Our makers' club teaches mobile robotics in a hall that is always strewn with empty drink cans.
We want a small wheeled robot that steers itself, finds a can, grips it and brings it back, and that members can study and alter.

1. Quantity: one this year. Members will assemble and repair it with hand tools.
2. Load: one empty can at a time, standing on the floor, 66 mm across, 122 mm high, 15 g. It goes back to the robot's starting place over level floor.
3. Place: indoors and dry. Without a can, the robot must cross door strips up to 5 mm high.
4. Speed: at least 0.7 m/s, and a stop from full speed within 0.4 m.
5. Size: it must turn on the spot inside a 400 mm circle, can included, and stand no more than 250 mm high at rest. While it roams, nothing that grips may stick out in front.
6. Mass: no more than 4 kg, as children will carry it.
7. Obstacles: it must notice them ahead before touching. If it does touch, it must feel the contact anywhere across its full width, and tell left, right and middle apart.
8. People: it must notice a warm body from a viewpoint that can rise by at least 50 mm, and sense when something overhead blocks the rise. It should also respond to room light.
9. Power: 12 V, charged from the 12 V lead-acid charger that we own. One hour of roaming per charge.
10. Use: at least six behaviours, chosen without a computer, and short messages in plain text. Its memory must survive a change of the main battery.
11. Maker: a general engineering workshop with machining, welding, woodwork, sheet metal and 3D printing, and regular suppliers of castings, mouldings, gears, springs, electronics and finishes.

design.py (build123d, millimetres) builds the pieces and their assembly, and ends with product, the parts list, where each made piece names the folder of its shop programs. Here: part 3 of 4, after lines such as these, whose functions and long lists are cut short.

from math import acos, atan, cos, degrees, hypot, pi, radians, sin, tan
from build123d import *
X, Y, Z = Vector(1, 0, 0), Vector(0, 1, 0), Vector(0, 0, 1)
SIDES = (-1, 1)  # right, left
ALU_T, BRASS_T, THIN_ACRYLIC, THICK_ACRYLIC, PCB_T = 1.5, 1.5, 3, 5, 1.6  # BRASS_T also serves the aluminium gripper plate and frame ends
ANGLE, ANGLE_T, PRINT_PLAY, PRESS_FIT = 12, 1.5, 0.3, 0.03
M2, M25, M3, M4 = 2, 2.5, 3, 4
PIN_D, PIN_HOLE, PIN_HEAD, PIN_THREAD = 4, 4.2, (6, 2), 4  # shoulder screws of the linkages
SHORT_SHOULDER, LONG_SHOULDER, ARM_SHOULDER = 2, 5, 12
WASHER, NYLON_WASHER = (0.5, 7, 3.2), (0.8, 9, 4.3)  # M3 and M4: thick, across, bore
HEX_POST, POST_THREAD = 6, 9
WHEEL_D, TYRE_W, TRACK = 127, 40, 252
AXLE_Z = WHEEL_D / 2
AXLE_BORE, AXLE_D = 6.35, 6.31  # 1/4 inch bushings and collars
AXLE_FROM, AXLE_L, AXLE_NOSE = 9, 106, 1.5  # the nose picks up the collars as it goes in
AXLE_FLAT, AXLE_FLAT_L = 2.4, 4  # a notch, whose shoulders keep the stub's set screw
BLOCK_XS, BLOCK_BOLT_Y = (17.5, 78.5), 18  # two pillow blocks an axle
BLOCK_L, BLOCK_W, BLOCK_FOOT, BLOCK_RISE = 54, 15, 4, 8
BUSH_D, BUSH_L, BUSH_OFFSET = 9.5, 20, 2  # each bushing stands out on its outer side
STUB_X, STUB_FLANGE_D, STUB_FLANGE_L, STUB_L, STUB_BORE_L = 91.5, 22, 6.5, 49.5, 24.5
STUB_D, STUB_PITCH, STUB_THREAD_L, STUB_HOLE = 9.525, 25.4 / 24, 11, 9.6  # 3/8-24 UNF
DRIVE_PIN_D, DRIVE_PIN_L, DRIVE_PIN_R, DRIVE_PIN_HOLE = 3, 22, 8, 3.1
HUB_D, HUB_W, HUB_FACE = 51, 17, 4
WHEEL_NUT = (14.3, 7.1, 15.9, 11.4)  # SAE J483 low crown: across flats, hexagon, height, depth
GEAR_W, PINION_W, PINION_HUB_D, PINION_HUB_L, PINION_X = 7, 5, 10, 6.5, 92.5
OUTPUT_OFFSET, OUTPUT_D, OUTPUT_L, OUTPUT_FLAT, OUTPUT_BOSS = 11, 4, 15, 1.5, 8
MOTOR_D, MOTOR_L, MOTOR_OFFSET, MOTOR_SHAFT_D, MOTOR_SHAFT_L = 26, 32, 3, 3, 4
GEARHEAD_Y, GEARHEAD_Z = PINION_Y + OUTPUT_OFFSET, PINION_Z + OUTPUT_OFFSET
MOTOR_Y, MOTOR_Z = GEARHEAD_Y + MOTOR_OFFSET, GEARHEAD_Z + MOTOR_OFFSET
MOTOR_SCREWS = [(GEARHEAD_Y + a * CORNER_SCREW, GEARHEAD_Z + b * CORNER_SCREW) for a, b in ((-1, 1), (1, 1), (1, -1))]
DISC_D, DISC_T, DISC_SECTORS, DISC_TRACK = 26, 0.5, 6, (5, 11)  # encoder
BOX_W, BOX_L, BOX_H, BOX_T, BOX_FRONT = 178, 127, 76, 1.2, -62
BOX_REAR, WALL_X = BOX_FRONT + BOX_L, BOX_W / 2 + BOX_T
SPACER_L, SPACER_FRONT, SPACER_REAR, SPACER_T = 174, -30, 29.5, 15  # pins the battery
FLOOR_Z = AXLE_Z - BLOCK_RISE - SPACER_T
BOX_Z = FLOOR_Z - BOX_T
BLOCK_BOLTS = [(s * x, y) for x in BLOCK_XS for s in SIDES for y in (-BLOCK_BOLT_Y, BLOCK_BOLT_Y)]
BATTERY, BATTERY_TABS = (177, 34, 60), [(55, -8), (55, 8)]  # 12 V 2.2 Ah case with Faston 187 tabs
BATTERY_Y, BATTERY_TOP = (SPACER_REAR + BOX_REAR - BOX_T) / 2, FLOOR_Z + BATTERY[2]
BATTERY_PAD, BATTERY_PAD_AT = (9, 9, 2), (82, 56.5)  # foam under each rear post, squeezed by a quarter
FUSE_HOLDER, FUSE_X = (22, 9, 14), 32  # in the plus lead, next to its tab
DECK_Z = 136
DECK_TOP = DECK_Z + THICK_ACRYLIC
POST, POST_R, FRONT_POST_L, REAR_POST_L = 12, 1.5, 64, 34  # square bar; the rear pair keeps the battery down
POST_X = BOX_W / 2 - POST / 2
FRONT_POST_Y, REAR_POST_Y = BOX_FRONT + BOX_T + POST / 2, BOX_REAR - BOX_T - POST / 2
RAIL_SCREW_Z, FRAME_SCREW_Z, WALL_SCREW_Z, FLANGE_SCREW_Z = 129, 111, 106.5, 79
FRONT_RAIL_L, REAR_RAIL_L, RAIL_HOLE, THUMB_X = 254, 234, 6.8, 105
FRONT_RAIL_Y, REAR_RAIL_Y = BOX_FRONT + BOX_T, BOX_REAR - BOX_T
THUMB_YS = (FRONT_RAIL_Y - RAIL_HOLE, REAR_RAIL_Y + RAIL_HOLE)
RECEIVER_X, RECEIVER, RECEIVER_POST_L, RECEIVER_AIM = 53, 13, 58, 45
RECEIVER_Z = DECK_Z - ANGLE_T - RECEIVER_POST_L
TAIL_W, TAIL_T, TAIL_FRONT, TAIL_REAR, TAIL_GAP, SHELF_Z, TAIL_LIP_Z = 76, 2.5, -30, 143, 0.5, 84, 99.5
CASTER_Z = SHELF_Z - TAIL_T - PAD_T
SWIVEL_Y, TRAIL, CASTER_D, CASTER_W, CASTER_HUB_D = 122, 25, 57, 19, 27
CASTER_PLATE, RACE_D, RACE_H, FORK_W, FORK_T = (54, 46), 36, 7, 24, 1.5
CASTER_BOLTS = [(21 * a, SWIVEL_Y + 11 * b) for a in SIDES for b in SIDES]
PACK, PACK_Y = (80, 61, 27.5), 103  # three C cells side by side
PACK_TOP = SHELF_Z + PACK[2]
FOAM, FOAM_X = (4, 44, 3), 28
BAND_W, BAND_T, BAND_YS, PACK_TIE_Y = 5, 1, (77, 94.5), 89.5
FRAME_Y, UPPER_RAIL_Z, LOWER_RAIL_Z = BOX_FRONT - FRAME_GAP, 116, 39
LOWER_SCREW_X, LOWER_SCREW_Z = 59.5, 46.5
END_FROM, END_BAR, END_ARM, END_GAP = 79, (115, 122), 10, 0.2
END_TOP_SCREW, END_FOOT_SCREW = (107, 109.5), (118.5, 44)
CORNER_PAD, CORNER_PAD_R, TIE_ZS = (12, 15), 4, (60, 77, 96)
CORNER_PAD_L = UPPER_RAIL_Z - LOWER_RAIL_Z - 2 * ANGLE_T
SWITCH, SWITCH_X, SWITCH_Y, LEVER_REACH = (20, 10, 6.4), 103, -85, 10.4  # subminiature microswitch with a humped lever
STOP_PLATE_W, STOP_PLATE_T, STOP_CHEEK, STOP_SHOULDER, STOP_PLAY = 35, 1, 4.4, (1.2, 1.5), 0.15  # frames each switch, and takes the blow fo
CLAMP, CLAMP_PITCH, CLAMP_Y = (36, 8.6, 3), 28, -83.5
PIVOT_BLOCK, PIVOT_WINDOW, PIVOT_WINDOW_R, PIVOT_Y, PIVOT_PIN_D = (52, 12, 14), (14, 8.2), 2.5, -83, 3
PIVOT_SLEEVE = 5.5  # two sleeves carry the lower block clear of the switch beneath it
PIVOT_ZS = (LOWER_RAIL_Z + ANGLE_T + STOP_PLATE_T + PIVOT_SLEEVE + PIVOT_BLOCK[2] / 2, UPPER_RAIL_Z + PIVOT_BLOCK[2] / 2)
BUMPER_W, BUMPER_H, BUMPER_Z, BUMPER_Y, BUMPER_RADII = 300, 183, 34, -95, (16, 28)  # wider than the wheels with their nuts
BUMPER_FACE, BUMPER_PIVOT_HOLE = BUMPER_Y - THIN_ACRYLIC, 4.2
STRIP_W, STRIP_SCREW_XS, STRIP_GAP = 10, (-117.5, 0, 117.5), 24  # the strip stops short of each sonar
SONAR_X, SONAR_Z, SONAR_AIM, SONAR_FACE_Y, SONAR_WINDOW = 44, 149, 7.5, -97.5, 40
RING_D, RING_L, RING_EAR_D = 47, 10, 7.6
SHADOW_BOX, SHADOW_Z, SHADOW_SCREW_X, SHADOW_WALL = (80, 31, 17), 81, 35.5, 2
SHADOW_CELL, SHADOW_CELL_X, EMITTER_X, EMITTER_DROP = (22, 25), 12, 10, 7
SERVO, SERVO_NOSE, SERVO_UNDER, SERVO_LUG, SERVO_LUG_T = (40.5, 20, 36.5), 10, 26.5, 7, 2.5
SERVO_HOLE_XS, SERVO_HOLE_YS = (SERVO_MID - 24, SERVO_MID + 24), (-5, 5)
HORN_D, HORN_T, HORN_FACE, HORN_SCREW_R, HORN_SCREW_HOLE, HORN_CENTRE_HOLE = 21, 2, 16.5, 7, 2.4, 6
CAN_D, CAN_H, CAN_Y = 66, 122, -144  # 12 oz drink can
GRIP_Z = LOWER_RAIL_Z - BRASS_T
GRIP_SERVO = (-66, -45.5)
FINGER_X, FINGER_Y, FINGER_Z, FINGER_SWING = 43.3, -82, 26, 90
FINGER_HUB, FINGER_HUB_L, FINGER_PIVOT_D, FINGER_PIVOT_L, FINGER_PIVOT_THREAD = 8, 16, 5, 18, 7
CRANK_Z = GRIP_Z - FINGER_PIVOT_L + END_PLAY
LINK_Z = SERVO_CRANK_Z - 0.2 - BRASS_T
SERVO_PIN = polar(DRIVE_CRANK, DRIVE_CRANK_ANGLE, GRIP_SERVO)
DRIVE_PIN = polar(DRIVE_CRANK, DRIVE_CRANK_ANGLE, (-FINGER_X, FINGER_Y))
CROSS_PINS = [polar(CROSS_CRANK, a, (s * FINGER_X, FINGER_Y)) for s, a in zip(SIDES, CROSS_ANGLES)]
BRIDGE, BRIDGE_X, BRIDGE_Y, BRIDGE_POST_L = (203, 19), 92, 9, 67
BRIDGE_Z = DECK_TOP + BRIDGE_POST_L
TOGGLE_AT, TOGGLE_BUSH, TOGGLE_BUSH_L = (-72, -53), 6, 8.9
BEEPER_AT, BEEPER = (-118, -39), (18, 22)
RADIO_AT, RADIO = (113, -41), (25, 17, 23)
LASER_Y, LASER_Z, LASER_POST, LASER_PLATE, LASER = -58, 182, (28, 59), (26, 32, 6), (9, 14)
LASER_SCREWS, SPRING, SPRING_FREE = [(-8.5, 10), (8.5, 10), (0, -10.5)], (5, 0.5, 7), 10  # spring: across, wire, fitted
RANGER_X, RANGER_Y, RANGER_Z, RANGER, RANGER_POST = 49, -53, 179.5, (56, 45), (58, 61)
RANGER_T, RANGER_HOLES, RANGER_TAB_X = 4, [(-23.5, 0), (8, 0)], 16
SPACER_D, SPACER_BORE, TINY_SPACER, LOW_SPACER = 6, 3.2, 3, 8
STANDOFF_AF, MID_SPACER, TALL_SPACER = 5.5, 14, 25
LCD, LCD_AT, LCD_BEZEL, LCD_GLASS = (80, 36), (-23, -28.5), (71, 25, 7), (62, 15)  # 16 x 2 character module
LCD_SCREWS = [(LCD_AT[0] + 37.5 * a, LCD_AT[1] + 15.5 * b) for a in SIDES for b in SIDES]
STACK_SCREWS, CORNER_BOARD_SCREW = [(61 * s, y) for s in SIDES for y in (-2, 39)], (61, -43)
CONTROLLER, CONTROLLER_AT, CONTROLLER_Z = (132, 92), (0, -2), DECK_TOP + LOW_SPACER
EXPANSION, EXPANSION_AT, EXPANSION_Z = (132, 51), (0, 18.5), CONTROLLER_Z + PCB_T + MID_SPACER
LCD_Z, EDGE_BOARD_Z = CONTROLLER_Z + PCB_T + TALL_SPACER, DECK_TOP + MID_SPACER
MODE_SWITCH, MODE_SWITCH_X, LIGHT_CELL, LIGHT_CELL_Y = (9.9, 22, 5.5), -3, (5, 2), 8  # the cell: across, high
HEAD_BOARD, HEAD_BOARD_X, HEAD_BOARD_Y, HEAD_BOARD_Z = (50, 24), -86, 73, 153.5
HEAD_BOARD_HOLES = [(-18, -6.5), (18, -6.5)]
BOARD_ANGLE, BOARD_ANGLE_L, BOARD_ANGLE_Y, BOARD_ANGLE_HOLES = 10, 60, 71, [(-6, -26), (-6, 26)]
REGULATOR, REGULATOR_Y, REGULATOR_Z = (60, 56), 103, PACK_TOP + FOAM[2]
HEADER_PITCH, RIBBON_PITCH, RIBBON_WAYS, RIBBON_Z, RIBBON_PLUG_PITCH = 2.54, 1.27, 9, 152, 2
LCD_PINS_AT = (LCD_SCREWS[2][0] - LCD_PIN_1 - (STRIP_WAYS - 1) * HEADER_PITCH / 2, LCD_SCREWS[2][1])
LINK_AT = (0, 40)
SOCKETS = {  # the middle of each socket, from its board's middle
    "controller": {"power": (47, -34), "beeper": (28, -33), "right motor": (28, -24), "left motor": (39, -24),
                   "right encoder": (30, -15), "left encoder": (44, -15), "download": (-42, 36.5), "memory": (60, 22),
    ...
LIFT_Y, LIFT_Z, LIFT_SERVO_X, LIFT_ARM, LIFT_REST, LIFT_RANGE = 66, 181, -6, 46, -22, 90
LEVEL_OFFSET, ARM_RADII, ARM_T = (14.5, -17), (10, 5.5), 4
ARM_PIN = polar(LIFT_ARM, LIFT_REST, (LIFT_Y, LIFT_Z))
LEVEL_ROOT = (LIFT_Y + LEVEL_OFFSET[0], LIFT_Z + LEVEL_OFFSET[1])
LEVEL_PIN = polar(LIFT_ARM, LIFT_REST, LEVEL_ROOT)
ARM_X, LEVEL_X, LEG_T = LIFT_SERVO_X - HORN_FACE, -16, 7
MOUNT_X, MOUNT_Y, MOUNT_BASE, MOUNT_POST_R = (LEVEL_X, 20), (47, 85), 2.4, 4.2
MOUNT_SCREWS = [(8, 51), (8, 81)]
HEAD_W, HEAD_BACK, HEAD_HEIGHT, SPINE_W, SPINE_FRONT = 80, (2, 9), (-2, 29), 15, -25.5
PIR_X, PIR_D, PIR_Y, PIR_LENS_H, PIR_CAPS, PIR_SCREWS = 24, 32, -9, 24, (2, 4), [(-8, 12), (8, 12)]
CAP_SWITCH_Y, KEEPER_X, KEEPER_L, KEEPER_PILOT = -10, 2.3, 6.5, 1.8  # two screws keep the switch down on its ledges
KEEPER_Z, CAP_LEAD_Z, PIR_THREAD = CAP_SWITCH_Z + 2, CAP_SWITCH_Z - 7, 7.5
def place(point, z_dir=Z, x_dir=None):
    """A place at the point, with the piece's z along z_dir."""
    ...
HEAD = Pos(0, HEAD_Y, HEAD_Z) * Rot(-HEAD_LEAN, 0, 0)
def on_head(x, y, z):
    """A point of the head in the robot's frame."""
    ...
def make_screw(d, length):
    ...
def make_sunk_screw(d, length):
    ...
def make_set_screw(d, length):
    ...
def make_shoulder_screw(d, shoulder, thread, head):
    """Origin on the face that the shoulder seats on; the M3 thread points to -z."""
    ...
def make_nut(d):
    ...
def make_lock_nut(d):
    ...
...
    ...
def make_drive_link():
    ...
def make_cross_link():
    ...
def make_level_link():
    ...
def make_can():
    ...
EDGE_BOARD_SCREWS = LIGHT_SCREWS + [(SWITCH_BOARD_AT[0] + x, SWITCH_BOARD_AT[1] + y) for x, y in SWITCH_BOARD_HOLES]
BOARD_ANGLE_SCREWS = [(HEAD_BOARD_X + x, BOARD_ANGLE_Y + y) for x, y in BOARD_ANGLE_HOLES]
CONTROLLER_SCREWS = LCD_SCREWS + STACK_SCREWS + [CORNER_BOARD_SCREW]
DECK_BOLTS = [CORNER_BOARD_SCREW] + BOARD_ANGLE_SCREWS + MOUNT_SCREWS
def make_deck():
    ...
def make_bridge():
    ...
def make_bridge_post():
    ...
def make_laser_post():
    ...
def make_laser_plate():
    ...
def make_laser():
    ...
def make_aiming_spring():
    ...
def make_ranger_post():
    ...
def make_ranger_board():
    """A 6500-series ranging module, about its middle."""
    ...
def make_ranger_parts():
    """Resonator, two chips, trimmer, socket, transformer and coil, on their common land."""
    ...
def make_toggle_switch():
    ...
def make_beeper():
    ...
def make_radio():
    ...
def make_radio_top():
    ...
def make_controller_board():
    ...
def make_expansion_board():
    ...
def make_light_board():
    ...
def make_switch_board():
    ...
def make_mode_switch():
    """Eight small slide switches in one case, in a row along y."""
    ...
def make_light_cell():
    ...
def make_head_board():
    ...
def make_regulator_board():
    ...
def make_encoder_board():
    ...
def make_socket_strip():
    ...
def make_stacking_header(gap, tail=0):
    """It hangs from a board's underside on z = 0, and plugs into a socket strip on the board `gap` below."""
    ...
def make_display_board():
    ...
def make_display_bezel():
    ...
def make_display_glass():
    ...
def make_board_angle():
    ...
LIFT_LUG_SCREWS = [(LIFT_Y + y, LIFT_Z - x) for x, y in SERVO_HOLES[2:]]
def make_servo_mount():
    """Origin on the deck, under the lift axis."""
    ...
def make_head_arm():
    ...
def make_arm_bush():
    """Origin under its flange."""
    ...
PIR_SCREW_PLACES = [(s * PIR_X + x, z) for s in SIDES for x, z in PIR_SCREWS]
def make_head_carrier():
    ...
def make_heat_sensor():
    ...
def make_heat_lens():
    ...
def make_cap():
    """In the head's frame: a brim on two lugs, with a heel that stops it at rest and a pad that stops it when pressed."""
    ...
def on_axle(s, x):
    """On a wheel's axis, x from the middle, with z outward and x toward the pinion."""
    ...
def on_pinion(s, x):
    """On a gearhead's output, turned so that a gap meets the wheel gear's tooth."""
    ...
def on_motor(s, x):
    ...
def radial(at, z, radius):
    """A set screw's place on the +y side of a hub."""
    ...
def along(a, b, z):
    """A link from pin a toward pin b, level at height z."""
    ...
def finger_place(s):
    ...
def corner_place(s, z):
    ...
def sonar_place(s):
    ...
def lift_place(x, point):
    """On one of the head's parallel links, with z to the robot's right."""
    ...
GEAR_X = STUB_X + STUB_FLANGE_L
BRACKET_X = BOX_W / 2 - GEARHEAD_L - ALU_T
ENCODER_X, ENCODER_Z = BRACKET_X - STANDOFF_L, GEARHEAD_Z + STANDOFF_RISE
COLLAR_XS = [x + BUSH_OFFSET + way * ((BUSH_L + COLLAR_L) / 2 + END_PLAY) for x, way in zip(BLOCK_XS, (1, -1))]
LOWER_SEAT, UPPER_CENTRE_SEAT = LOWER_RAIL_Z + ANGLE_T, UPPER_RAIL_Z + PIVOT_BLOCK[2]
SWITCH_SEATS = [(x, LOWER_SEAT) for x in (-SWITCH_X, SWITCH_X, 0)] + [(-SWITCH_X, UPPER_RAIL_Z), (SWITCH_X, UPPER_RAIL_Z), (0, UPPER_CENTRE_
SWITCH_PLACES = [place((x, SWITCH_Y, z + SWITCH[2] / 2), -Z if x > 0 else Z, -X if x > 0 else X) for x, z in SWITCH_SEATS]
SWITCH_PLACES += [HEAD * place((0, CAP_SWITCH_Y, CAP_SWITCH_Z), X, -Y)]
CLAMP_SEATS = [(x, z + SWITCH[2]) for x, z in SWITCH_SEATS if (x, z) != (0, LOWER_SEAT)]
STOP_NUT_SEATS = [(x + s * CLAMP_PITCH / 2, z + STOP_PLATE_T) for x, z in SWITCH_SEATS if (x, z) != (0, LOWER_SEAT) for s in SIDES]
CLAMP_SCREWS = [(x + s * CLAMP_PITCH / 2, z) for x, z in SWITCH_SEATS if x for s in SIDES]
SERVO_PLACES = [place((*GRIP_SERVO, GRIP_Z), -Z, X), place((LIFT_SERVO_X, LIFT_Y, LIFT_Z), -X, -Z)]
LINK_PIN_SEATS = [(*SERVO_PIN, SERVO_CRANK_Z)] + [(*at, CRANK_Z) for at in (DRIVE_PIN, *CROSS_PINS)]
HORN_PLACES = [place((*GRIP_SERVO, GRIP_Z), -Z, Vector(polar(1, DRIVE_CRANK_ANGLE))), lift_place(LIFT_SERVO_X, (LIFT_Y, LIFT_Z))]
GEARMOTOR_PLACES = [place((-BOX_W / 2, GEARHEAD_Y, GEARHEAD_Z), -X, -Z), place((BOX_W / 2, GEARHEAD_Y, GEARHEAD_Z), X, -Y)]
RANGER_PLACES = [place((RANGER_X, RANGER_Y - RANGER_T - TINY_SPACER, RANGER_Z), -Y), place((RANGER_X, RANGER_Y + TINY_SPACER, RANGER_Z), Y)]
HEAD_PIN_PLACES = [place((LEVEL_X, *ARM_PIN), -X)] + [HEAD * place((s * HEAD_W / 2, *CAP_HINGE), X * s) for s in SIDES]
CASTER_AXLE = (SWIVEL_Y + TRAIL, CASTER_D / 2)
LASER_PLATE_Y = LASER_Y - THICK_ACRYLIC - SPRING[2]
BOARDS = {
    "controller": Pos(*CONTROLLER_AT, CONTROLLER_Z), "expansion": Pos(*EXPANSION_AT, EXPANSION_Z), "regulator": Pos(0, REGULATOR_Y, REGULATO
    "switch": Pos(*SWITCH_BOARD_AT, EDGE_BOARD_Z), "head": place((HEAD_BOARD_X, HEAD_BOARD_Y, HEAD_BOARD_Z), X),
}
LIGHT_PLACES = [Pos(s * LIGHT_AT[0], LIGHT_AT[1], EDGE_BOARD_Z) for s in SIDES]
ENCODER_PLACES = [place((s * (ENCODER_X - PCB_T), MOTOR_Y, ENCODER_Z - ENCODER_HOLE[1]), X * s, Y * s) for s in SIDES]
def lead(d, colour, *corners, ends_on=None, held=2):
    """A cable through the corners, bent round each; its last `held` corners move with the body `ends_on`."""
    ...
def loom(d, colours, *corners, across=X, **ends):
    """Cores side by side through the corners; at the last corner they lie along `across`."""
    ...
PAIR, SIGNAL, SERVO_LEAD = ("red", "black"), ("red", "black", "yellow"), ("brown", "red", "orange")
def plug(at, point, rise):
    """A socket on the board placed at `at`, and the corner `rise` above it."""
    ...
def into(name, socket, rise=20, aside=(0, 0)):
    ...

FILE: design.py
def deck_leads():
    leads = []
    for k in range(RIBBON_WAYS):  # a ribbon to each ranging module, core by core
        off, z = k - RIBBON_WAYS // 2, RIBBON_Z + k * RIBBON_PITCH
        over, start = into("expansion", "right sonar", 14, (0, -off * RIBBON_PLUG_PITCH))
        x = RANGER_X - 10.5 - off * RIBBON_PITCH
        leads.append(lead(RIBBON_PITCH, "white", start, over, (-72, over.Y, over.Z), (-72, over.Y, z), (-68, -16, z), (-67.5, -46, z), (-57, -60, z), (-36, -69, z),
                          (0, -72, z), (x, -73, z), (x, -73, RANGER_Z + 2.5), (x, RANGER_Y - 14.6, RANGER_Z + 2.5)))
        over, start = into("expansion", "left sonar", 31, (-off * RIBBON_PLUG_PITCH, 0))
        leads.append(lead(RIBBON_PITCH, "white", start, over, (x, -32, over.Z), (x, -32, RANGER_Z - 2.5), (x, RANGER_Y + 10.6, RANGER_Z - 2.5)))
    for k, colour in enumerate(("orange", "yellow", "red", "white") * 2 + ("orange",)):
        off, lift = (k - 4) * 2.5, k / 2
        leads.append(lead(1.3, colour, *into("switch", "out", 18 + lift, (0, -off))[::-1], (-74 + lift, -8 - k, 186 + lift), *into("expansion", "switches", 20 + lift, (off, 0))))
    for at, side, colour, across in zip(LIGHT_PLACES, ("right", "left"), ("yellow", "blue"), (X, Y)):
        leads += loom(1.2, ("orange", "white", colour), *plug(at, SOCKETS["light"]["out"], 27), *into("expansion", side + " light", 17.5), across=across)
    for k, colour in enumerate(("white", "green", "blue", "orange", "white")):
        off = (k - 2) * 2.5
        start, out = into("head", "out", 18 + 2 * k, (off, 0))[::-1]
        leads.append(lead(1.4, colour, start, out, (out.X + 4, 50, 184 + k), *into("expansion", "head", 20 + k, (off, 0))))
    for k, (colours, x, z) in enumerate(((("red", "white", "blue"), -PIR_X, 4), (("white", "green"), 0, CAP_LEAD_Z), (("red", "white", "blue"), PIR_X, 4))):
        leads += loom(1, colours, *into("head", "sensors", 22, ((k - 1) * 4, 0))[::-1], (-70 + 4 * k, 114 - 2 * k, 145), (-34 + 2 * k, 138 - 2 * k, 145), (x + 12, 138 - 2 * k, 145),
                      on_head(x + 2, 18, -14), on_head(x, 18, z), on_head(x, HEAD_BACK[0] - 3 * (x == 0), z), ends_on="head", held=3)  # lies loose, and rises with the head
    leads += loom(1, PAIR, (0, LASER_PLATE_Y + 5, LASER_Z), (0, -50, LASER_Z), (0, -50, 191), *into("expansion", "laser", 25))
    leads += loom(1, SIGNAL, (RADIO_AT[0] - RADIO[0] / 2, RADIO_AT[1], 150), (90, RADIO_AT[1], 150), (88, -20, 180), (78, 20, 184), *into("expansion", "radio", 18), across=Y)
    leads += loom(1, PAIR, (BEEPER_AT[0], BEEPER_AT[1] + BEEPER[0] / 2, 144), (BEEPER_AT[0], -20, 144), (-100, -17, 144), (-66, -25, 144), (-40, -51, 144), (-36, -52, 144),
                  (-36, -52, 166), (-36, -36, 166), (4, -35, 166), *into("controller", "beeper", 15.4))
    return leads


# ---------------------------------------------------------------- names

def copies(name, *numbers):
    """copies("Pin", 4) is Pin-1 to Pin-4; copies("Pin", 3, 4) is Pin-3 and Pin-4."""
    return [f"{name}-{k}" for k in range(numbers[0] if len(numbers) > 1 else 1, numbers[-1] + 1)]


def nth(k, *names):
    return [f"{name}-{k}" for name in names]


def put(names, way, travel=30):
    return {"put": [names] if isinstance(names, str) else names, "from": way, "travel": travel}


def aside(name, steps, way, travel):
    """A group that is built aside, and the step that brings it in."""
    return [{"group": name, "steps": steps}, put("@" + name, way, travel)]


def made(name, material, finish, **more):
    return {name: {"folder": name.lower().replace(" ", "_"), "material": material, "finish": finish, **more}}


def unit(name, sold_as, material, finish, grams, **more):
    return {name: {"bought": sold_as, "material": material, "finish": finish, "grams": grams, **more}}


def thread(d, start, end, male=False, pitch=None):
    return {"male": male, "d": d, "pitch": pitch or {M2: 0.4, M25: 0.45, M3: 0.5, M4: 0.7}[d], "from": start, "to": end}


if __name__ == "__main__":
    m3 = {length: make_screw(M3, length) for length in (6, 8, 10, 12, 14, 16, 20, 25, 30)}
    m3_nut, m3_lock, m4_lock, insert = make_nut(M3), make_lock_nut(M3), make_lock_nut(M4), make_insert()
    washer = make_spacer(*WASHER)
    short_pin, long_pin = (make_shoulder_screw(PIN_D, length, PIN_THREAD, PIN_HEAD) for length in (SHORT_SHOULDER, LONG_SHOULDER))

    def each(shape, places):
        return [at * shape for at in places]

    assembly = Compound(children=[
        Pos(0, 0, BOX_Z) * make_chassis(),  # Chassis-1
        *each(make_clinch_nut(), [place((s * LOWER_SCREW_X, BOX_FRONT + BOX_T, LOWER_SCREW_Z), Y) for s in SIDES]),  # Lip nut
        Pos(0, 0, FLOOR_Z) * make_wooden_spacer(),  # Wooden spacer-1
        Pos(0, BATTERY_Y, FLOOR_Z) * make_battery(),  # Battery-1
        *each(make_receptacle(), [Pos(x, BATTERY_Y + y, BATTERY_TOP) for x, y in BATTERY_TABS]),  # Tab receptacle
        Pos(FUSE_X, BATTERY_Y + BATTERY_TABS[0][1], BATTERY_TOP) * make_fuse_holder(),  # Fuse holder-1
        *each(make_battery_pad(), [Pos(s * BATTERY_PAD_AT[0], BATTERY_PAD_AT[1], DECK_Z - REAR_POST_L - BATTERY_PAD[2]) for s in SIDES]),  # Battery pad
        *each(make_pillow_block(), [Pos(s * x, 0, FLOOR_Z + SPACER_T) for s in SIDES for x in BLOCK_XS]),  # Pillow block
        *each(make_bushing(), [on_axle(s, x + BUSH_OFFSET) for s in SIDES for x in BLOCK_XS]),  # Bushing
        *each(make_screw(M4, 28), [Pos(*at, FLOOR_Z + SPACER_T + BLOCK_FOOT) for at in BLOCK_BOLTS]),  # Block bolt
        *each(m4_lock, [place((x, y, BOX_Z - TAIL_T * (abs(x) < TAIL_W / 2)), -Z) for x, y in BLOCK_BOLTS]),  # Block nut
        *each(make_axle(), [on_axle(s, AXLE_FROM) for s in SIDES]),  # Axle
        *each(make_collar(), [place((s * x, 0, AXLE_Z), X, Z) for s in SIDES for x in COLLAR_XS]),  # Collar
        *each(make_set_screw(M4, 4), [Pos(s * x, 0, AXLE_Z + AXLE_D / 2 + 4) for s in SIDES for x in COLLAR_XS]),  # Collar screw
        *each(make_wheel_stub(), [on_axle(s, STUB_X) for s in SIDES]),  # Wheel stub
        *each(make_set_screw(M3, 8), [radial(on_axle(s, STUB_X), STUB_FLANGE_L / 2, AXLE_FLAT + 8) for s in SIDES]),  # Stub screw
        *each(make_dowel(DRIVE_PIN_D, DRIVE_PIN_L), [on_axle(s, STUB_X + 1) * Pos(-DRIVE_PIN_R, 0) for s in SIDES]),  # Drive pin
        *each(make_wheel_gear(), [on_axle(s, GEAR_X) for s in SIDES]),  # Wheel gear
        *each(make_wheel_spacer(), [on_axle(s, GEAR_X + GEAR_W) for s in SIDES]),  # Wheel spacer
        *each(make_wheel_hub(), [on_axle(s, TRACK / 2) for s in SIDES]),  # Wheel hub
        *each(make_tyre(), [on_axle(s, TRACK / 2) for s in SIDES]),  # Tyre
        *each(make_hub_disc(), [on_axle(s, TRACK / 2 + HUB_FACE) for s in SIDES]),  # Hub disc
        *each(make_dome_nut(STUB_D, *WHEEL_NUT), [on_axle(s, TRACK / 2 + HUB_FACE + ALU_T) for s in SIDES]),  # Wheel nut
        *each(make_gearmotor(), GEARMOTOR_PLACES),  # Gearmotor
        *each(make_motor_cap(), [on_motor(s, BOX_W / 2) for s in SIDES]),  # Motor cap
        *each(make_motor_rotor(), [on_motor(s, BOX_W / 2) for s in SIDES]),  # Motor rotor
        *each(make_gearhead_output(), [on_pinion(s, BOX_W / 2) for s in SIDES]),  # Gearhead output
        *each(m3[6], [place((s * WALL_X, *at), X * s) for s in SIDES for at in MOTOR_SCREWS]),  # Motor screw
        *each(make_pinion(), [on_pinion(s, PINION_X) for s in SIDES]),  # Pinion
        *each(make_set_screw(M3, 3), [radial(on_pinion(s, PINION_X), PINION_HUB_L / 2, OUTPUT_FLAT + 3) for s in SIDES]),  # Pinion screw

        *each(make_spacer(TINY_SPACER), [on_motor(s, BOX_W / 2 + MOTOR_END - MOTOR_SHAFT_L + DISC_T) for s in SIDES]),  # Disc hub
        *each(make_encoder_disc(), [on_motor(s, BOX_W / 2 + MOTOR_END - MOTOR_SHAFT_L) for s in SIDES]),  # Encoder disc
        *each(make_encoder_bracket(), [place((s * (BRACKET_X + ALU_T / 2) - ALU_T / 2, GEARHEAD_Y, GEARHEAD_Z), X) for s in SIDES]),  # Encoder bracket
        *each(make_screw(M25, 6), [place((s * BRACKET_X, *at), X * -s) for s in SIDES for at in MOTOR_SCREWS[:2]]),  # Bracket screw
        *each(make_screw(M25, 5), [place((s * (BRACKET_X + ALU_T), *MOTOR_SCREWS[2]), X * -s) for s in SIDES]),  # Gearhead screw
        *each(make_encoder_standoff(), [place((s * ENCODER_X, MOTOR_Y, ENCODER_Z), X * s) for s in SIDES]),  # Encoder standoff
        *each(make_encoder_board(), ENCODER_PLACES),  # Encoder board
        *each(m3[8], [place((s * x, MOTOR_Y, ENCODER_Z), X * s * way) for s in SIDES for x, way in ((BRACKET_X + ALU_T, 1), (ENCODER_X - PCB_T, -1))]),  # Standoff screw
        Pos(0, 0, BOX_Z - TAIL_T) * make_tail_bracket(),  # Tail bracket-1
        Pos(0, SWIVEL_Y, CASTER_Z) * make_tail_pad(),  # Tail pad-1
        Pos(0, SWIVEL_Y, CASTER_Z) * make_caster_plate(),  # Caster plate-1
        Pos(0, SWIVEL_Y, CASTER_Z) * make_caster_fork(),  # Caster fork-1
        place((0, *CASTER_AXLE), X) * make_caster_hub(),  # Caster hub-1
        place((0, *CASTER_AXLE), X) * make_caster_tyre(),  # Caster tyre-1
        place((FORK_W / 2, *CASTER_AXLE), X) * make_screw(M4, 30),  # Caster axle-1
        place((-FORK_W / 2, *CASTER_AXLE), -X) * m4_lock,  # Caster nut-1
        *each(make_sunk_screw(M4, 25), [Pos(*at, SHELF_Z) for at in CASTER_BOLTS]),  # Tail bolt
        *each(m4_lock, [place((*at, CASTER_Z - FORK_T), -Z) for at in CASTER_BOLTS]),  # Tail nut
        Pos(0, PACK_Y, SHELF_Z) * make_backup_pack(),  # Backup pack-1
        *each(make_foam_strip(), [Pos(s * FOAM_X, REGULATOR_Y, PACK_TOP) for s in SIDES]),  # Foam strip
        BOARDS["regulator"] * make_regulator_board(),  # Regulator board-1
        place((0, PACK_TIE_Y, SHELF_Z), -Y) * make_pack_tie(),  # Pack tie-1
        place((0, BAND_YS[0], SHELF_Z), -Y) * make_front_band(),  # Front band-1
        place((0, BAND_YS[1], SHELF_Z), -Y) * make_rear_band(),  # Rear band-1
        *each(make_front_post(), [Pos(s * POST_X, FRONT_POST_Y, DECK_Z) for s in SIDES]),  # Front post
        *each(make_rear_post(), [Pos(s * POST_X, REAR_POST_Y, DECK_Z) for s in SIDES]),  # Rear post
        *each(m3[8], [place((s * WALL_X, y, WALL_SCREW_Z), X * s) for s in SIDES for y in (FRONT_POST_Y, REAR_POST_Y)]),  # Wall screw
        *each(m3[8], [place((s * POST_X, y, z), way) for y, z, way in ((BOX_FRONT, FLANGE_SCREW_Z, -Y), (BOX_REAR, FRAME_SCREW_Z, Y)) for s in SIDES]),  # Flange screw
        place((0, FRONT_RAIL_Y, DECK_Z), -Z) * make_front_rail(),  # Front rail-1
        place((0, REAR_RAIL_Y, DECK_Z), -Z, -X) * make_rear_rail(),  # Rear rail-1
        *each(m3[8], [place((s * POST_X, y + way * ANGLE_T, RAIL_SCREW_Z), Y * way) for y, way in ((FRONT_RAIL_Y, -1), (REAR_RAIL_Y, 1)) for s in SIDES]),  # Rail screw
        *each(make_clinch_nut(), [place((s * THUMB_X, y, DECK_Z - ANGLE_T), -Z) for y in THUMB_YS for s in SIDES]),  # Rail nut
        *each(make_receiver_post(), [Pos(s * RECEIVER_X, THUMB_YS[0], RECEIVER_Z) for s in SIDES]),  # Receiver post
        *each(make_post_tie(), [Pos(s * RECEIVER_X, THUMB_YS[0], UPPER_RAIL_Z - 2) * Rot(0, 0, 90 + s * 30) for s in SIDES]),  # Post tie
        *each(m3[8], [Pos(s * RECEIVER_X, THUMB_YS[0], DECK_Z) for s in SIDES]),  # Receiver screw
        *each(make_receiver(), [Pos(s * RECEIVER_X, THUMB_YS[0], RECEIVER_Z) * Rot(0, 0, s * RECEIVER_AIM) for s in SIDES]),  # Infrared receiver
        place((0, FRAME_Y, LOWER_RAIL_Z), Z, -X) * make_lower_rail(),  # Lower rail-1
        place((0, FRAME_Y, UPPER_RAIL_Z), -Z) * make_upper_rail(),  # Upper rail-1
        *each(make_frame_spacer(), [place((s * x, BOX_FRONT, z), -Y) for x, z in ((LOWER_SCREW_X, LOWER_SCREW_Z), (POST_X, FRAME_SCREW_Z)) for s in SIDES]),  # Frame spacer
        *each(m3[20], [place((s * LOWER_SCREW_X, FRAME_Y - ANGLE_T, LOWER_SCREW_Z), -Y) for s in SIDES]),  # Lower frame screw
        *each(m3[25], [place((s * POST_X, FRAME_Y - ANGLE_T - BRASS_T, FRAME_SCREW_Z), -Y) for s in SIDES]),  # Upper frame screw
        *each(make_frame_end(), [place((s * END_BAR[1], FRAME_Y - ANGLE_T - BRASS_T * (s < 0), LOWER_RAIL_Z), Y * -s, X * s) for s in SIDES]),  # Frame end
        *each(washer, [place((s * END_TOP_SCREW[0], FRAME_Y - ANGLE_T - BRASS_T, END_TOP_SCREW[1]), -Y) for s in SIDES]),  # End washer
        *each(m3[8], [place((s * END_TOP_SCREW[0], FRAME_Y - ANGLE_T - BRASS_T - WASHER[0], END_TOP_SCREW[1]), -Y) for s in SIDES]),  # End screw
        *each(m3_nut, [place((s * END_TOP_SCREW[0], FRAME_Y, END_TOP_SCREW[1]), Y) for s in SIDES]),  # End nut
        *each(washer, [place((s * END_FOOT_SCREW[0], FRAME_Y, END_FOOT_SCREW[1]), Y) for s in SIDES]),  # Foot washer
        *each(m3[6], [place((s * END_FOOT_SCREW[0], FRAME_Y + WASHER[0], END_FOOT_SCREW[1]), Y) for s in SIDES]),  # Foot screw
        *each(m3_nut, [place((s * END_FOOT_SCREW[0], FRAME_Y - ANGLE_T - BRASS_T, END_FOOT_SCREW[1]), -Y) for s in SIDES]),  # Foot nut
        *each(make_corner_pad(), [corner_place(s, LOWER_SEAT + CORNER_PAD_L * (s < 0)) for s in SIDES]),  # Corner pad
        *each(make_corner_tie(), [corner_place(s, z) for s in SIDES for z in TIE_ZS]),  # Corner tie
        *each(make_microswitch(), SWITCH_PLACES),  # Microswitch
        *each(make_switch_lever(), SWITCH_PLACES),  # Switch lever
        *each(make_stop_plate(), [Pos(x, SWITCH_Y, z) for x, z in SWITCH_SEATS]),  # Stop plate
        *each(m3_nut, [Pos(x, CLAMP_Y, z) for x, z in STOP_NUT_SEATS]),  # Stop nut
        *each(make_spacer(PIVOT_SLEEVE), [Pos(s * CLAMP_PITCH / 2, CLAMP_Y, LOWER_SEAT + STOP_PLATE_T) for s in SIDES]),  # Pivot sleeve
        *each(make_switch_clamp(), [Pos(x, CLAMP_Y, z) for x, z in CLAMP_SEATS]),  # Switch clamp
        *each(m3[16], [place((x, CLAMP_Y, z - ANGLE_T), -Z) for x, z in CLAMP_SCREWS]),  # Clamp screw
        *each(m3_lock, [Pos(x, CLAMP_Y, z + SWITCH[2] + CLAMP[2]) for x, z in CLAMP_SCREWS]),  # Clamp nut
        *each(make_pivot_block(), [Pos(0, PIVOT_Y, z) for z in PIVOT_ZS]),  # Pivot block
        *each(make_dowel(PIVOT_PIN_D, PIVOT_BLOCK[2]), [Pos(0, PIVOT_Y, z - PIVOT_BLOCK[2] / 2) for z in PIVOT_ZS]),  # Pivot pin
        *each(m3[30], [place((s * CLAMP_PITCH / 2, CLAMP_Y, z), way) for z, way in ((PIVOT_ZS[0] + PIVOT_BLOCK[2] / 2, Z), (UPPER_RAIL_Z - ANGLE_T, -Z)) for s in SIDES]),  # Pivot screw
        *each(m3_lock, [place((s * CLAMP_PITCH / 2, CLAMP_Y, z), way) for z, way in ((GRIP_Z, -Z), (UPPER_CENTRE_SEAT + SWITCH[2] + CLAMP[2], Z)) for s in SIDES]),  # Pivot nut
        *each(make_pivot_eye(), [place((0, BUMPER_Y, z), -Y) for z in PIVOT_ZS]),  # Pivot eye
        *each(make_return_spring(), [place((0, BUMPER_Y, z), Y) for z in PIVOT_ZS]),  # Return spring
        place((0, BUMPER_Y, BUMPER_Z), -Y) * make_bumper(),  # Bumper-1
        *each(make_spacer(*NYLON_WASHER), [place((0, BUMPER_FACE, z), -Y) for z in PIVOT_ZS]),  # Bumper washer
        *each(make_dome_nut(M4, 7, 3.2, 8, 4.8), [place((0, BUMPER_FACE - NYLON_WASHER[0], z), -Y) for z in PIVOT_ZS]),  # Bumper nut
        *each(make_outer_strip(), [place((s * STRIP_SCREW_XS[2], BUMPER_FACE, SONAR_Z), -Y, X * s) for s in SIDES]),  # Outer strip
        place((0, BUMPER_FACE, SONAR_Z), -Y) * make_middle_strip(),  # Middle strip-1
        *each(washer, [place((x, BUMPER_FACE - THIN_ACRYLIC, SONAR_Z), -Y) for x in STRIP_SCREW_XS]),  # Strip washer
        *each(m3[10], [place((x, BUMPER_FACE - THIN_ACRYLIC - WASHER[0], SONAR_Z), -Y) for x in STRIP_SCREW_XS]),  # Strip screw
        *each(m3_nut, [place((x, BUMPER_Y, SONAR_Z), Y) for x in STRIP_SCREW_XS]),  # Strip nut
        place((-SONAR_X, BUMPER_Y, SONAR_Z), -Y) * make_right_sonar_ring(),  # Right sonar ring-1
        place((SONAR_X, BUMPER_Y, SONAR_Z), -Y) * make_left_sonar_ring(),  # Left sonar ring-1
        *each(make_transducer(), [sonar_place(s) for s in SIDES]),  # Sonar transducer
        *each(make_transducer_grille(), [sonar_place(s) for s in SIDES]),  # Sonar grille
        *each(m3[16], [place((x, BUMPER_FACE, z), -Y) for x, z in SONAR_SCREWS]),  # Sonar screw
        *each(m3_nut, [place((x, BUMPER_Y + RING_L, z), Y) for x, z in SONAR_SCREWS]),  # Sonar nut
        place((0, BUMPER_Y, SHADOW_Z), -Y) * make_shadow_box(),  # Shadow box-1
        *each(insert, [place((s * SHADOW_SCREW_X, BUMPER_Y, SHADOW_Z), -Y) for s in SIDES]),  # Insert
        *each(m3[8], [place((s * SHADOW_SCREW_X, BUMPER_FACE, SHADOW_Z), -Y) for s in SIDES]),  # Shadow screw
        *each(make_led(), [place((s * EMITTER_X, BUMPER_Y + SHADOW_BOX[2] + 1, SHADOW_Z - EMITTER_DROP), -Y) for s in SIDES]),  # Infrared emitter
        Pos(0, 0, GRIP_Z) * make_gripper_plate(),  # Gripper plate-1
        *each(make_servo(), SERVO_PLACES),  # Servo
        *each(make_servo_horn(), HORN_PLACES),  # Servo horn
        *each(make_horn_screw(), HORN_PLACES),  # Horn screw
        *each(m3[8], [place((*at, GRIP_Z - SERVO_LUG_T), -Z) for at in GRIP_SERVO_SCREWS]),  # Gripper servo screw
        *each(make_nut_plate(), [Pos(GRIP_SERVO[0] + x, GRIP_SERVO[1], LOWER_RAIL_Z) for x in SERVO_HOLE_XS]),  # Nut plate
        HORN_PLACES[0] * Pos(0, 0, HORN_FACE) * make_servo_crank(),  # Servo crank-1
        *each(make_screw(2.2, 5), [HORN_PLACES[0] * Pos(s * HORN_SCREW_R, 0, HORN_FACE + BRASS_T) for s in SIDES]),  # Crank screw
        *each(make_finger(), [finger_place(s) for s in SIDES]),  # Finger
        *each(make_finger_pad(), [finger_place(s) * place((FINGER_Y - CAN_Y, FINGER_HUB / 2 + BRASS_T, 0), Y) for s in SIDES]),  # Finger pad
        *each(make_finger_hub(), [Pos(s * FINGER_X, FINGER_Y, CRANK_Z + BRASS_T) for s in SIDES]),  # Finger hub
        Pos(-FINGER_X, FINGER_Y, CRANK_Z) * make_right_crank(),  # Right crank-1
        Pos(FINGER_X, FINGER_Y, CRANK_Z) * make_left_crank(),  # Left crank-1
        *each(make_shoulder_screw(FINGER_PIVOT_D, FINGER_PIVOT_L, FINGER_PIVOT_THREAD, (8, 3)), [place((s * FINGER_X, FINGER_Y, GRIP_Z), -Z) for s in SIDES]),  # Finger pivot
        *each(m3_lock, [Pos(s * FINGER_X, FINGER_Y, LOWER_SEAT) for s in SIDES]),  # Finger nut
        along(SERVO_PIN, DRIVE_PIN, LINK_Z) * make_drive_link(),  # Drive link-1
        along(*CROSS_PINS, LINK_Z) * make_cross_link(),  # Cross link-1
        *each(short_pin, [place(at, -Z) for at in LINK_PIN_SEATS]),  # Link pin
        *each(m3_nut, [Pos(x, y, z + BRASS_T) for x, y, z in LINK_PIN_SEATS]),  # Pin nut
        *each(short_pin, [place((LEVEL_X, *at), -X) for at in (LEVEL_ROOT, LEVEL_PIN)]),  # Link pin
        Pos(0, CAN_Y, 0) * make_can(),  # Can-1
        Pos(0, 0, DECK_Z) * make_deck(),  # Deck-1
        *each(make_thumb_screw(), [Pos(-THUMB_X, y, DECK_TOP) for y in THUMB_YS]),  # Thumb screw
        *each(m3[10], [Pos(THUMB_X, y, DECK_TOP) for y in THUMB_YS]),  # Deck screw
        *each(make_bridge_post(), [Pos(s * BRIDGE_X, BRIDGE_Y, DECK_TOP) for s in SIDES]),  # Bridge post
        Pos(0, BRIDGE_Y, BRIDGE_Z) * make_bridge(),  # Bridge-1
        *each(washer, [Pos(s * BRIDGE_X, BRIDGE_Y, BRIDGE_Z + THICK_ACRYLIC) for s in SIDES]),  # Bridge washer
        *each(m3[12], [place((s * BRIDGE_X, BRIDGE_Y, z), way) for z, way in ((DECK_Z, -Z), (BRIDGE_Z + THICK_ACRYLIC + WASHER[0], Z)) for s in SIDES]),  # Bridge screw
        Pos(*TOGGLE_AT, DECK_TOP) * make_toggle_switch(),  # Main switch-1
        Pos(*TOGGLE_AT, DECK_TOP) * make_nut(TOGGLE_BUSH),  # Switch nut-1
        Pos(*BEEPER_AT, DECK_TOP) * make_beeper(),  # Beeper-1
        Pos(*RADIO_AT, DECK_TOP) * make_radio(),  # Radio-1
        Pos(*RADIO_AT, DECK_TOP + RADIO[2]) * make_radio_top(),  # Radio top-1
        place((0, LASER_Y, DECK_TOP), -Y) * make_laser_post(),  # Laser post-1
        place((0, LASER_PLATE_Y, LASER_Z), -Y) * make_laser_plate(),  # Laser plate-1
        place((0, LASER_PLATE_Y - LASER_PLATE[2], LASER_Z), -Y) * make_laser(),  # Laser-1
        *each(make_aiming_spring(), [place((x, LASER_Y - THICK_ACRYLIC, LASER_Z + z), -Y) for x, z in LASER_SCREWS]),  # Aiming spring
        *each(m3[20], [place((x, LASER_Y, LASER_Z + z), Y) for x, z in LASER_SCREWS]),  # Aiming screw
        place((RANGER_X, RANGER_Y, DECK_TOP), -Y) * make_ranger_post(),  # Ranger post-1
        *each(make_ranger_board(), RANGER_PLACES),  # Ranging module
        *each(make_ranger_parts(), RANGER_PLACES),  # Ranging parts
        *each(make_spacer(TINY_SPACER), [place((RANGER_X + x, y, RANGER_Z + z), way) for y, way in ((RANGER_Y - RANGER_T, -Y), (RANGER_Y, Y)) for x, z in RANGER_HOLES]),  # Ranger spacer
        *each(m3[16], [RANGER_PLACES[0] * Pos(*at, PCB_T) for at in RANGER_HOLES]),  # Ranger screw
        *each(m3_nut, [RANGER_PLACES[1] * Pos(*at, PCB_T) for at in RANGER_HOLES]),  # Ranger nut
        BOARDS["controller"] * make_controller_board(),  # Controller board-1
        BOARDS["expansion"] * make_expansion_board(),  # Expansion board-1
        *each(make_socket_strip(), [Pos(*at, CONTROLLER_Z + PCB_T) for at in (LCD_PINS_AT, LINK_AT)]),  # Socket strip
        Pos(*LINK_AT, EXPANSION_Z) * make_stacking_header(MID_SPACER),  # Link header-1
        Pos(*LCD_PINS_AT, LCD_Z) * make_stacking_header(TALL_SPACER, PCB_T + 1),  # Display header-1
        Pos(*LCD_AT, LCD_Z) * make_display_board(),  # Display-1
        Pos(*LCD_AT, LCD_Z + PCB_T) * make_display_bezel(),  # Display bezel-1
        Pos(*LCD_AT, LCD_Z + PCB_T) * make_display_glass(),  # Display glass-1
        *each(make_spacer(LOW_SPACER, bore=M3), [Pos(*at, DECK_TOP) for at in CONTROLLER_SCREWS]),  # Low spacer
        *each(make_standoff(MID_SPACER), [Pos(*at, CONTROLLER_Z + PCB_T) for at in STACK_SCREWS] + [Pos(*at, DECK_TOP) for at in EDGE_BOARD_SCREWS]),  # Board standoff
        *each(make_standoff(TALL_SPACER), [Pos(*at, CONTROLLER_Z + PCB_T) for at in LCD_SCREWS]),  # Display standoff
        *each(m3[20], [place((*at, DECK_Z), -Z) for at in LCD_SCREWS + STACK_SCREWS]),  # Under screw
        *each(m3[10], [place((*at, DECK_Z), -Z) for at in EDGE_BOARD_SCREWS]),  # Edge under screw
        *each(m3[6], [Pos(*at, LCD_Z + PCB_T) for at in LCD_SCREWS]),  # Display screw
        *each(m3[6], [Pos(*at, EXPANSION_Z + PCB_T) for at in STACK_SCREWS]),  # Stack screw
        place((*CORNER_BOARD_SCREW, DECK_Z), -Z) * m3[20],  # Controller screw-1
        *each(make_light_board(), LIGHT_PLACES),  # Light board
        BOARDS["switch"] * make_switch_board(),  # Switch board-1
        BOARDS["switch"] * Pos(MODE_SWITCH_X, 0, PCB_T) * make_mode_switch(),  # Mode switch-1
        *each(make_light_cell(), [at * Pos(0, LIGHT_CELL_Y, PCB_T) for at in LIGHT_PLACES]),  # Light cell
        *each(m3[6], [Pos(*at, EDGE_BOARD_Z + PCB_T) for at in EDGE_BOARD_SCREWS]),  # Edge board screw
        place((HEAD_BOARD_X, BOARD_ANGLE_Y, DECK_TOP), Z, Y) * make_board_angle(),  # Board angle-1
        *each(m3[12], [Pos(*at, DECK_TOP + ANGLE_T) for at in BOARD_ANGLE_SCREWS]),  # Angle screw
        BOARDS["head"] * make_head_board(),  # Head board-1
        *each(m3[6], [BOARDS["head"] * Pos(*at, PCB_T) for at in HEAD_BOARD_HOLES]),  # Head board screw
        *each(m3_nut, [BOARDS["head"] * place((*at, -ANGLE_T), -Z) for at in HEAD_BOARD_HOLES]),  # Head board nut
        Pos(0, LIFT_Y, DECK_TOP) * make_servo_mount(),  # Servo mount-1
        *each(m3[12], [Pos(*at, DECK_TOP + MOUNT_BASE) for at in MOUNT_SCREWS]),  # Mount screw
        *each(m3_lock, [Pos(*CORNER_BOARD_SCREW, CONTROLLER_Z + PCB_T)] + [place((*at, DECK_Z), -Z) for at in DECK_BOLTS[1:]]),  # Deck nut
        *each(insert, [place((LIFT_SERVO_X, *at), -X) for at in LIFT_LUG_SCREWS] + [place((LEVEL_X, *LEVEL_ROOT), -X)]),  # Insert
        *each(m3[6], [place((LIFT_SERVO_X - SERVO_LUG_T, *at), -X) for at in LIFT_LUG_SCREWS]),  # Lift servo screw
        HORN_PLACES[1] * Pos(0, 0, HORN_FACE) * make_head_arm(),  # Head arm-1
        *each(make_screw(2.2, 8), [HORN_PLACES[1] * Pos(s * HORN_SCREW_R, 0, HORN_FACE + ARM_T) for s in SIDES]),  # Arm screw
        lift_place(LEVEL_X - 0.25, LEVEL_ROOT) * make_level_link(),  # Level link-1
        HEAD * make_head_carrier(),  # Head carrier-1
        *each(insert, [place((LEVEL_X, *LEVEL_PIN), -X)] + HEAD_PIN_PLACES),  # Insert
        place((ARM_X - ARM_T, *ARM_PIN), -X) * make_arm_bush(),  # Arm bush-1
        HEAD_PIN_PLACES[0] * make_shoulder_screw(PIN_D, ARM_SHOULDER, PIN_THREAD, PIN_HEAD),  # Arm pin-1
        *each(long_pin, HEAD_PIN_PLACES[1:]),  # Head pin
        *each(make_heat_sensor(), [HEAD * Pos(s * PIR_X, 0, 0) for s in SIDES]),  # Heat sensor
        *each(make_heat_lens(), [HEAD * Pos(s * PIR_X, 0, 0) for s in SIDES]),  # Heat lens
        *each(m3[14], [HEAD * place((x, HEAD_BACK[1], z), Y) for x, z in PIR_SCREW_PLACES]),  # Sensor screw
        *each(make_screw(2.2, KEEPER_L), [HEAD * place((s * KEEPER_X, CAP_SWITCH_Y - SWITCH[0] / 2 - KEEPER_L, KEEPER_Z), -Y) for s in SIDES]),  # Keeper screw
        HEAD * make_cap(),  # Cap-1
    ])

    SHEET, BAR, BRASS, STEEL = "aluminium 5052-H32", "aluminium 6061-T6", "brass C260", "free-cutting steel 11SMnPb30"
    GEARMOTOR = "DC motor 12 V 5 W, 10000 rpm, with 40:1 spur gearbox and rear shaft"
    SERVO_UNIT, CASTER, WHEEL = "standard hobby servo 5 V, 0.3 N m, with round horn", "plate swivel caster for a 57 mm wheel", "model aircraft wheel 5 in, foam tyre"
    MICROSWITCH, DISPLAY, RANGING = "subminiature microswitch 30 V 1 A, simulated roller lever", "LCD module 16 x 2, 5 V", "sonar ranging module 6500, 5 V"
    TRANSDUCER, HEAT, RADIO_UNIT = "electrostatic sonar transducer 50 kHz", "passive infrared motion sensor 5 V", "radio transmitter 2400 baud, 5 V 10 mA"
    PILLOW, TAIL_WHEEL = "aluminium pillow block 1/4 in with bronze bushing 20 long", "model aircraft wheel 2 1/4 in, spoked"
    pin_thread = lambda length: [thread(M3, [0, 0, 0], [0, 0, -length], True)]
    end_threads = lambda length: [thread(M3, [0, 0, 0], [0, 0, POST_THREAD]), thread(M3, [0, 0, length], [0, 0, length - POST_THREAD])]
    pieces = {}
    for name in ("Chassis", "Tail bracket", "Gripper plate", "Frame end", "Encoder bracket", "Hub disc", "Nut plate", "Stop plate"):
        pieces |= made(name, SHEET, "aluminium")
    for name in ("Front post", "Rear post", "Front rail", "Rear rail", "Upper rail", "Lower rail", "Receiver post", "Wheel spacer", "Pinion", "Encoder standoff"):
        pieces |= made(name, BAR, "aluminium")
    for name in ("Finger", "Right crank", "Left crank", "Servo crank", "Drive link", "Cross link", "Level link"):
        pieces |= made(name, BRASS, "brass")
    for name in ("Finger hub", "Pivot eye", "Bridge post", "Arm bush"):
        pieces |= made(name, "brass C360", "brass")
    for name in ("Deck", "Bridge", "Bumper", "Outer strip", "Middle strip", "Head arm", "Laser post", "Laser plate", "Ranger post"):
        pieces |= made(name, "acrylic", "clear")
    for name in ("Shadow box", "Servo mount", "Head carrier"):
        pieces |= made(name, "PETG", "black plastic")
    for name in ("Right sonar ring", "Left sonar ring"):
        pieces |= made(name, "PETG", "clear")
    for name in ("Controller board", "Expansion board", "Light board", "Switch board", "Head board", "Regulator board", "Encoder board"):
        pieces |= made(name, "FR4", "#1d3a26 plastic" if name in ("Controller board", "Expansion board") else "#c9a55c plastic")
    pieces |= made("Cap", "PETG", "#2e2e30 plastic") | made("Axle", STEEL, "steel") | made("Wheel stub", "aluminium 7075-T6", "aluminium")
    pieces |= made("Wheel gear", "acetal (POM)", "black plastic") | made("Pivot block", "acetal (POM)", "#cdbf94 plastic") | made("Frame spacer", "ABS", "white plastic")
    pieces |= made("Wooden spacer", "pine", "pine") | made("Tail pad", "plywood", "plywood") | made("Switch clamp", "plywood", "plywood")
    pieces |= made("Board angle", BAR, "dark grey paint") | made("Encoder disc", "card", "white plastic") | made("Corner pad", "foam", "#b9d2cc plastic")
    pieces |= made("Foam strip", "foam", "black rubber") | made("Battery pad", "foam", "black rubber") | made("Finger pad", "foam", "#d9a98c rubber")
    pieces |= made("Aiming spring", "stainless steel 304", "stainless steel") | made("Return spring", "stainless steel 304", "stainless steel")
    pieces["Wheel stub"]["threads"] = [thread(STUB_D, [0, 0, STUB_L], [0, 0, STUB_L - STUB_THREAD_L], True, STUB_PITCH)]

    # Set screws, the motors' screws and the wheel nuts go in with thread locker. None goes near acrylic or ABS, which it cracks:
    # the shoulder screws have a nylon patch, and the bumper's nuts are drawn to 0.25 N m on nylon washers (6 MPa on the sheet).
    standard = {
        "ISO7089 M3": ["End washer", "Foot washer", "Strip washer", "Bridge washer"], "NYLON M4": ["Bumper washer"], "ISO2338 3x14": ["Pivot pin"],
        "ISO7045 M2.5x5": ["Gearhead screw"], "ISO7045 M2.5x6": ["Bracket screw"], "INSERT M3x4": ["Insert"], "CLINCH M3": ["Lip nut", "Rail nut"],
        "ISO7045 M3x6": ["Motor screw", "Foot screw", "Lift servo screw", "Display screw", "Stack screw", "Edge board screw", "Head board screw"],
        "ISO7045 M3x8": ["Standoff screw", "End screw", "Wall screw", "Flange screw", "Rail screw", "Receiver screw", "Shadow screw", "Gripper servo screw"],
        "ISO7045 M3x10": ["Strip screw", "Deck screw", "Edge under screw"], "ISO7045 M3x12": ["Bridge screw", "Angle screw", "Mount screw"], "ISO7045 M3x14": ["Sensor screw"],
        "ISO7045 M3x16": ["Sonar screw", "Clamp screw", "Ranger screw"], "ISO7045 M3x20": ["Lower frame screw", "Under screw", "Controller screw", "Aiming screw"],
        "ISO7045 M3x25": ["Upper frame screw"], "ISO7045 M3x30": ["Pivot screw"], "ISO7045 M4x28": ["Block bolt"], "ISO7045 M4x30": ["Caster axle"], "ISO10642 M4x25": ["Tail bolt"],
        "ISO4032 M3": ["End nut", "Foot nut", "Stop nut", "Strip nut", "Sonar nut", "Pin nut", "Ranger nut", "Head board nut"], "ISO4035 M6x0.75": ["Switch nut"], "DIN1587 M4": ["Bumper nut"],
        "ISO10511 M3": ["Clamp nut", "Pivot nut", "Finger nut", "Deck nut"], "ISO10511 M4": ["Block nut", "Tail nut", "Caster nut"],
        "ISO4026 M3x3": ["Pinion screw"], "ISO4026 M3x8": ["Stub screw"], "ISO4026 M4x4": ["Collar screw"], "ISO2338 3x22": ["Drive pin"],
        "TAPPING 2.2x5": ["Crank screw"], "TAPPING 2.2x6.5": ["Keeper screw"], "TAPPING 2.2x8": ["Arm screw"],
    }
    pieces |= {name: {"bought": size} for size, names in standard.items() for name in names}
    for name, finish in (("Bumper nut", "brass"), ("Keeper screw", "brass"), ("Shadow screw", "white plastic"), ("Sonar screw", "white plastic"), ("Ranger screw", "white plastic"), ("Ranger nut", "white plastic")):
        pieces[name]["finish"] = finish
    for name, length in (("Ranger spacer", TINY_SPACER), ("Disc hub", TINY_SPACER)):
        pieces |= unit(name, f"nylon spacer 6 x 3.2 x {length}", "PA6", "#e6e0c8 plastic", round(length * 0.023, 2))
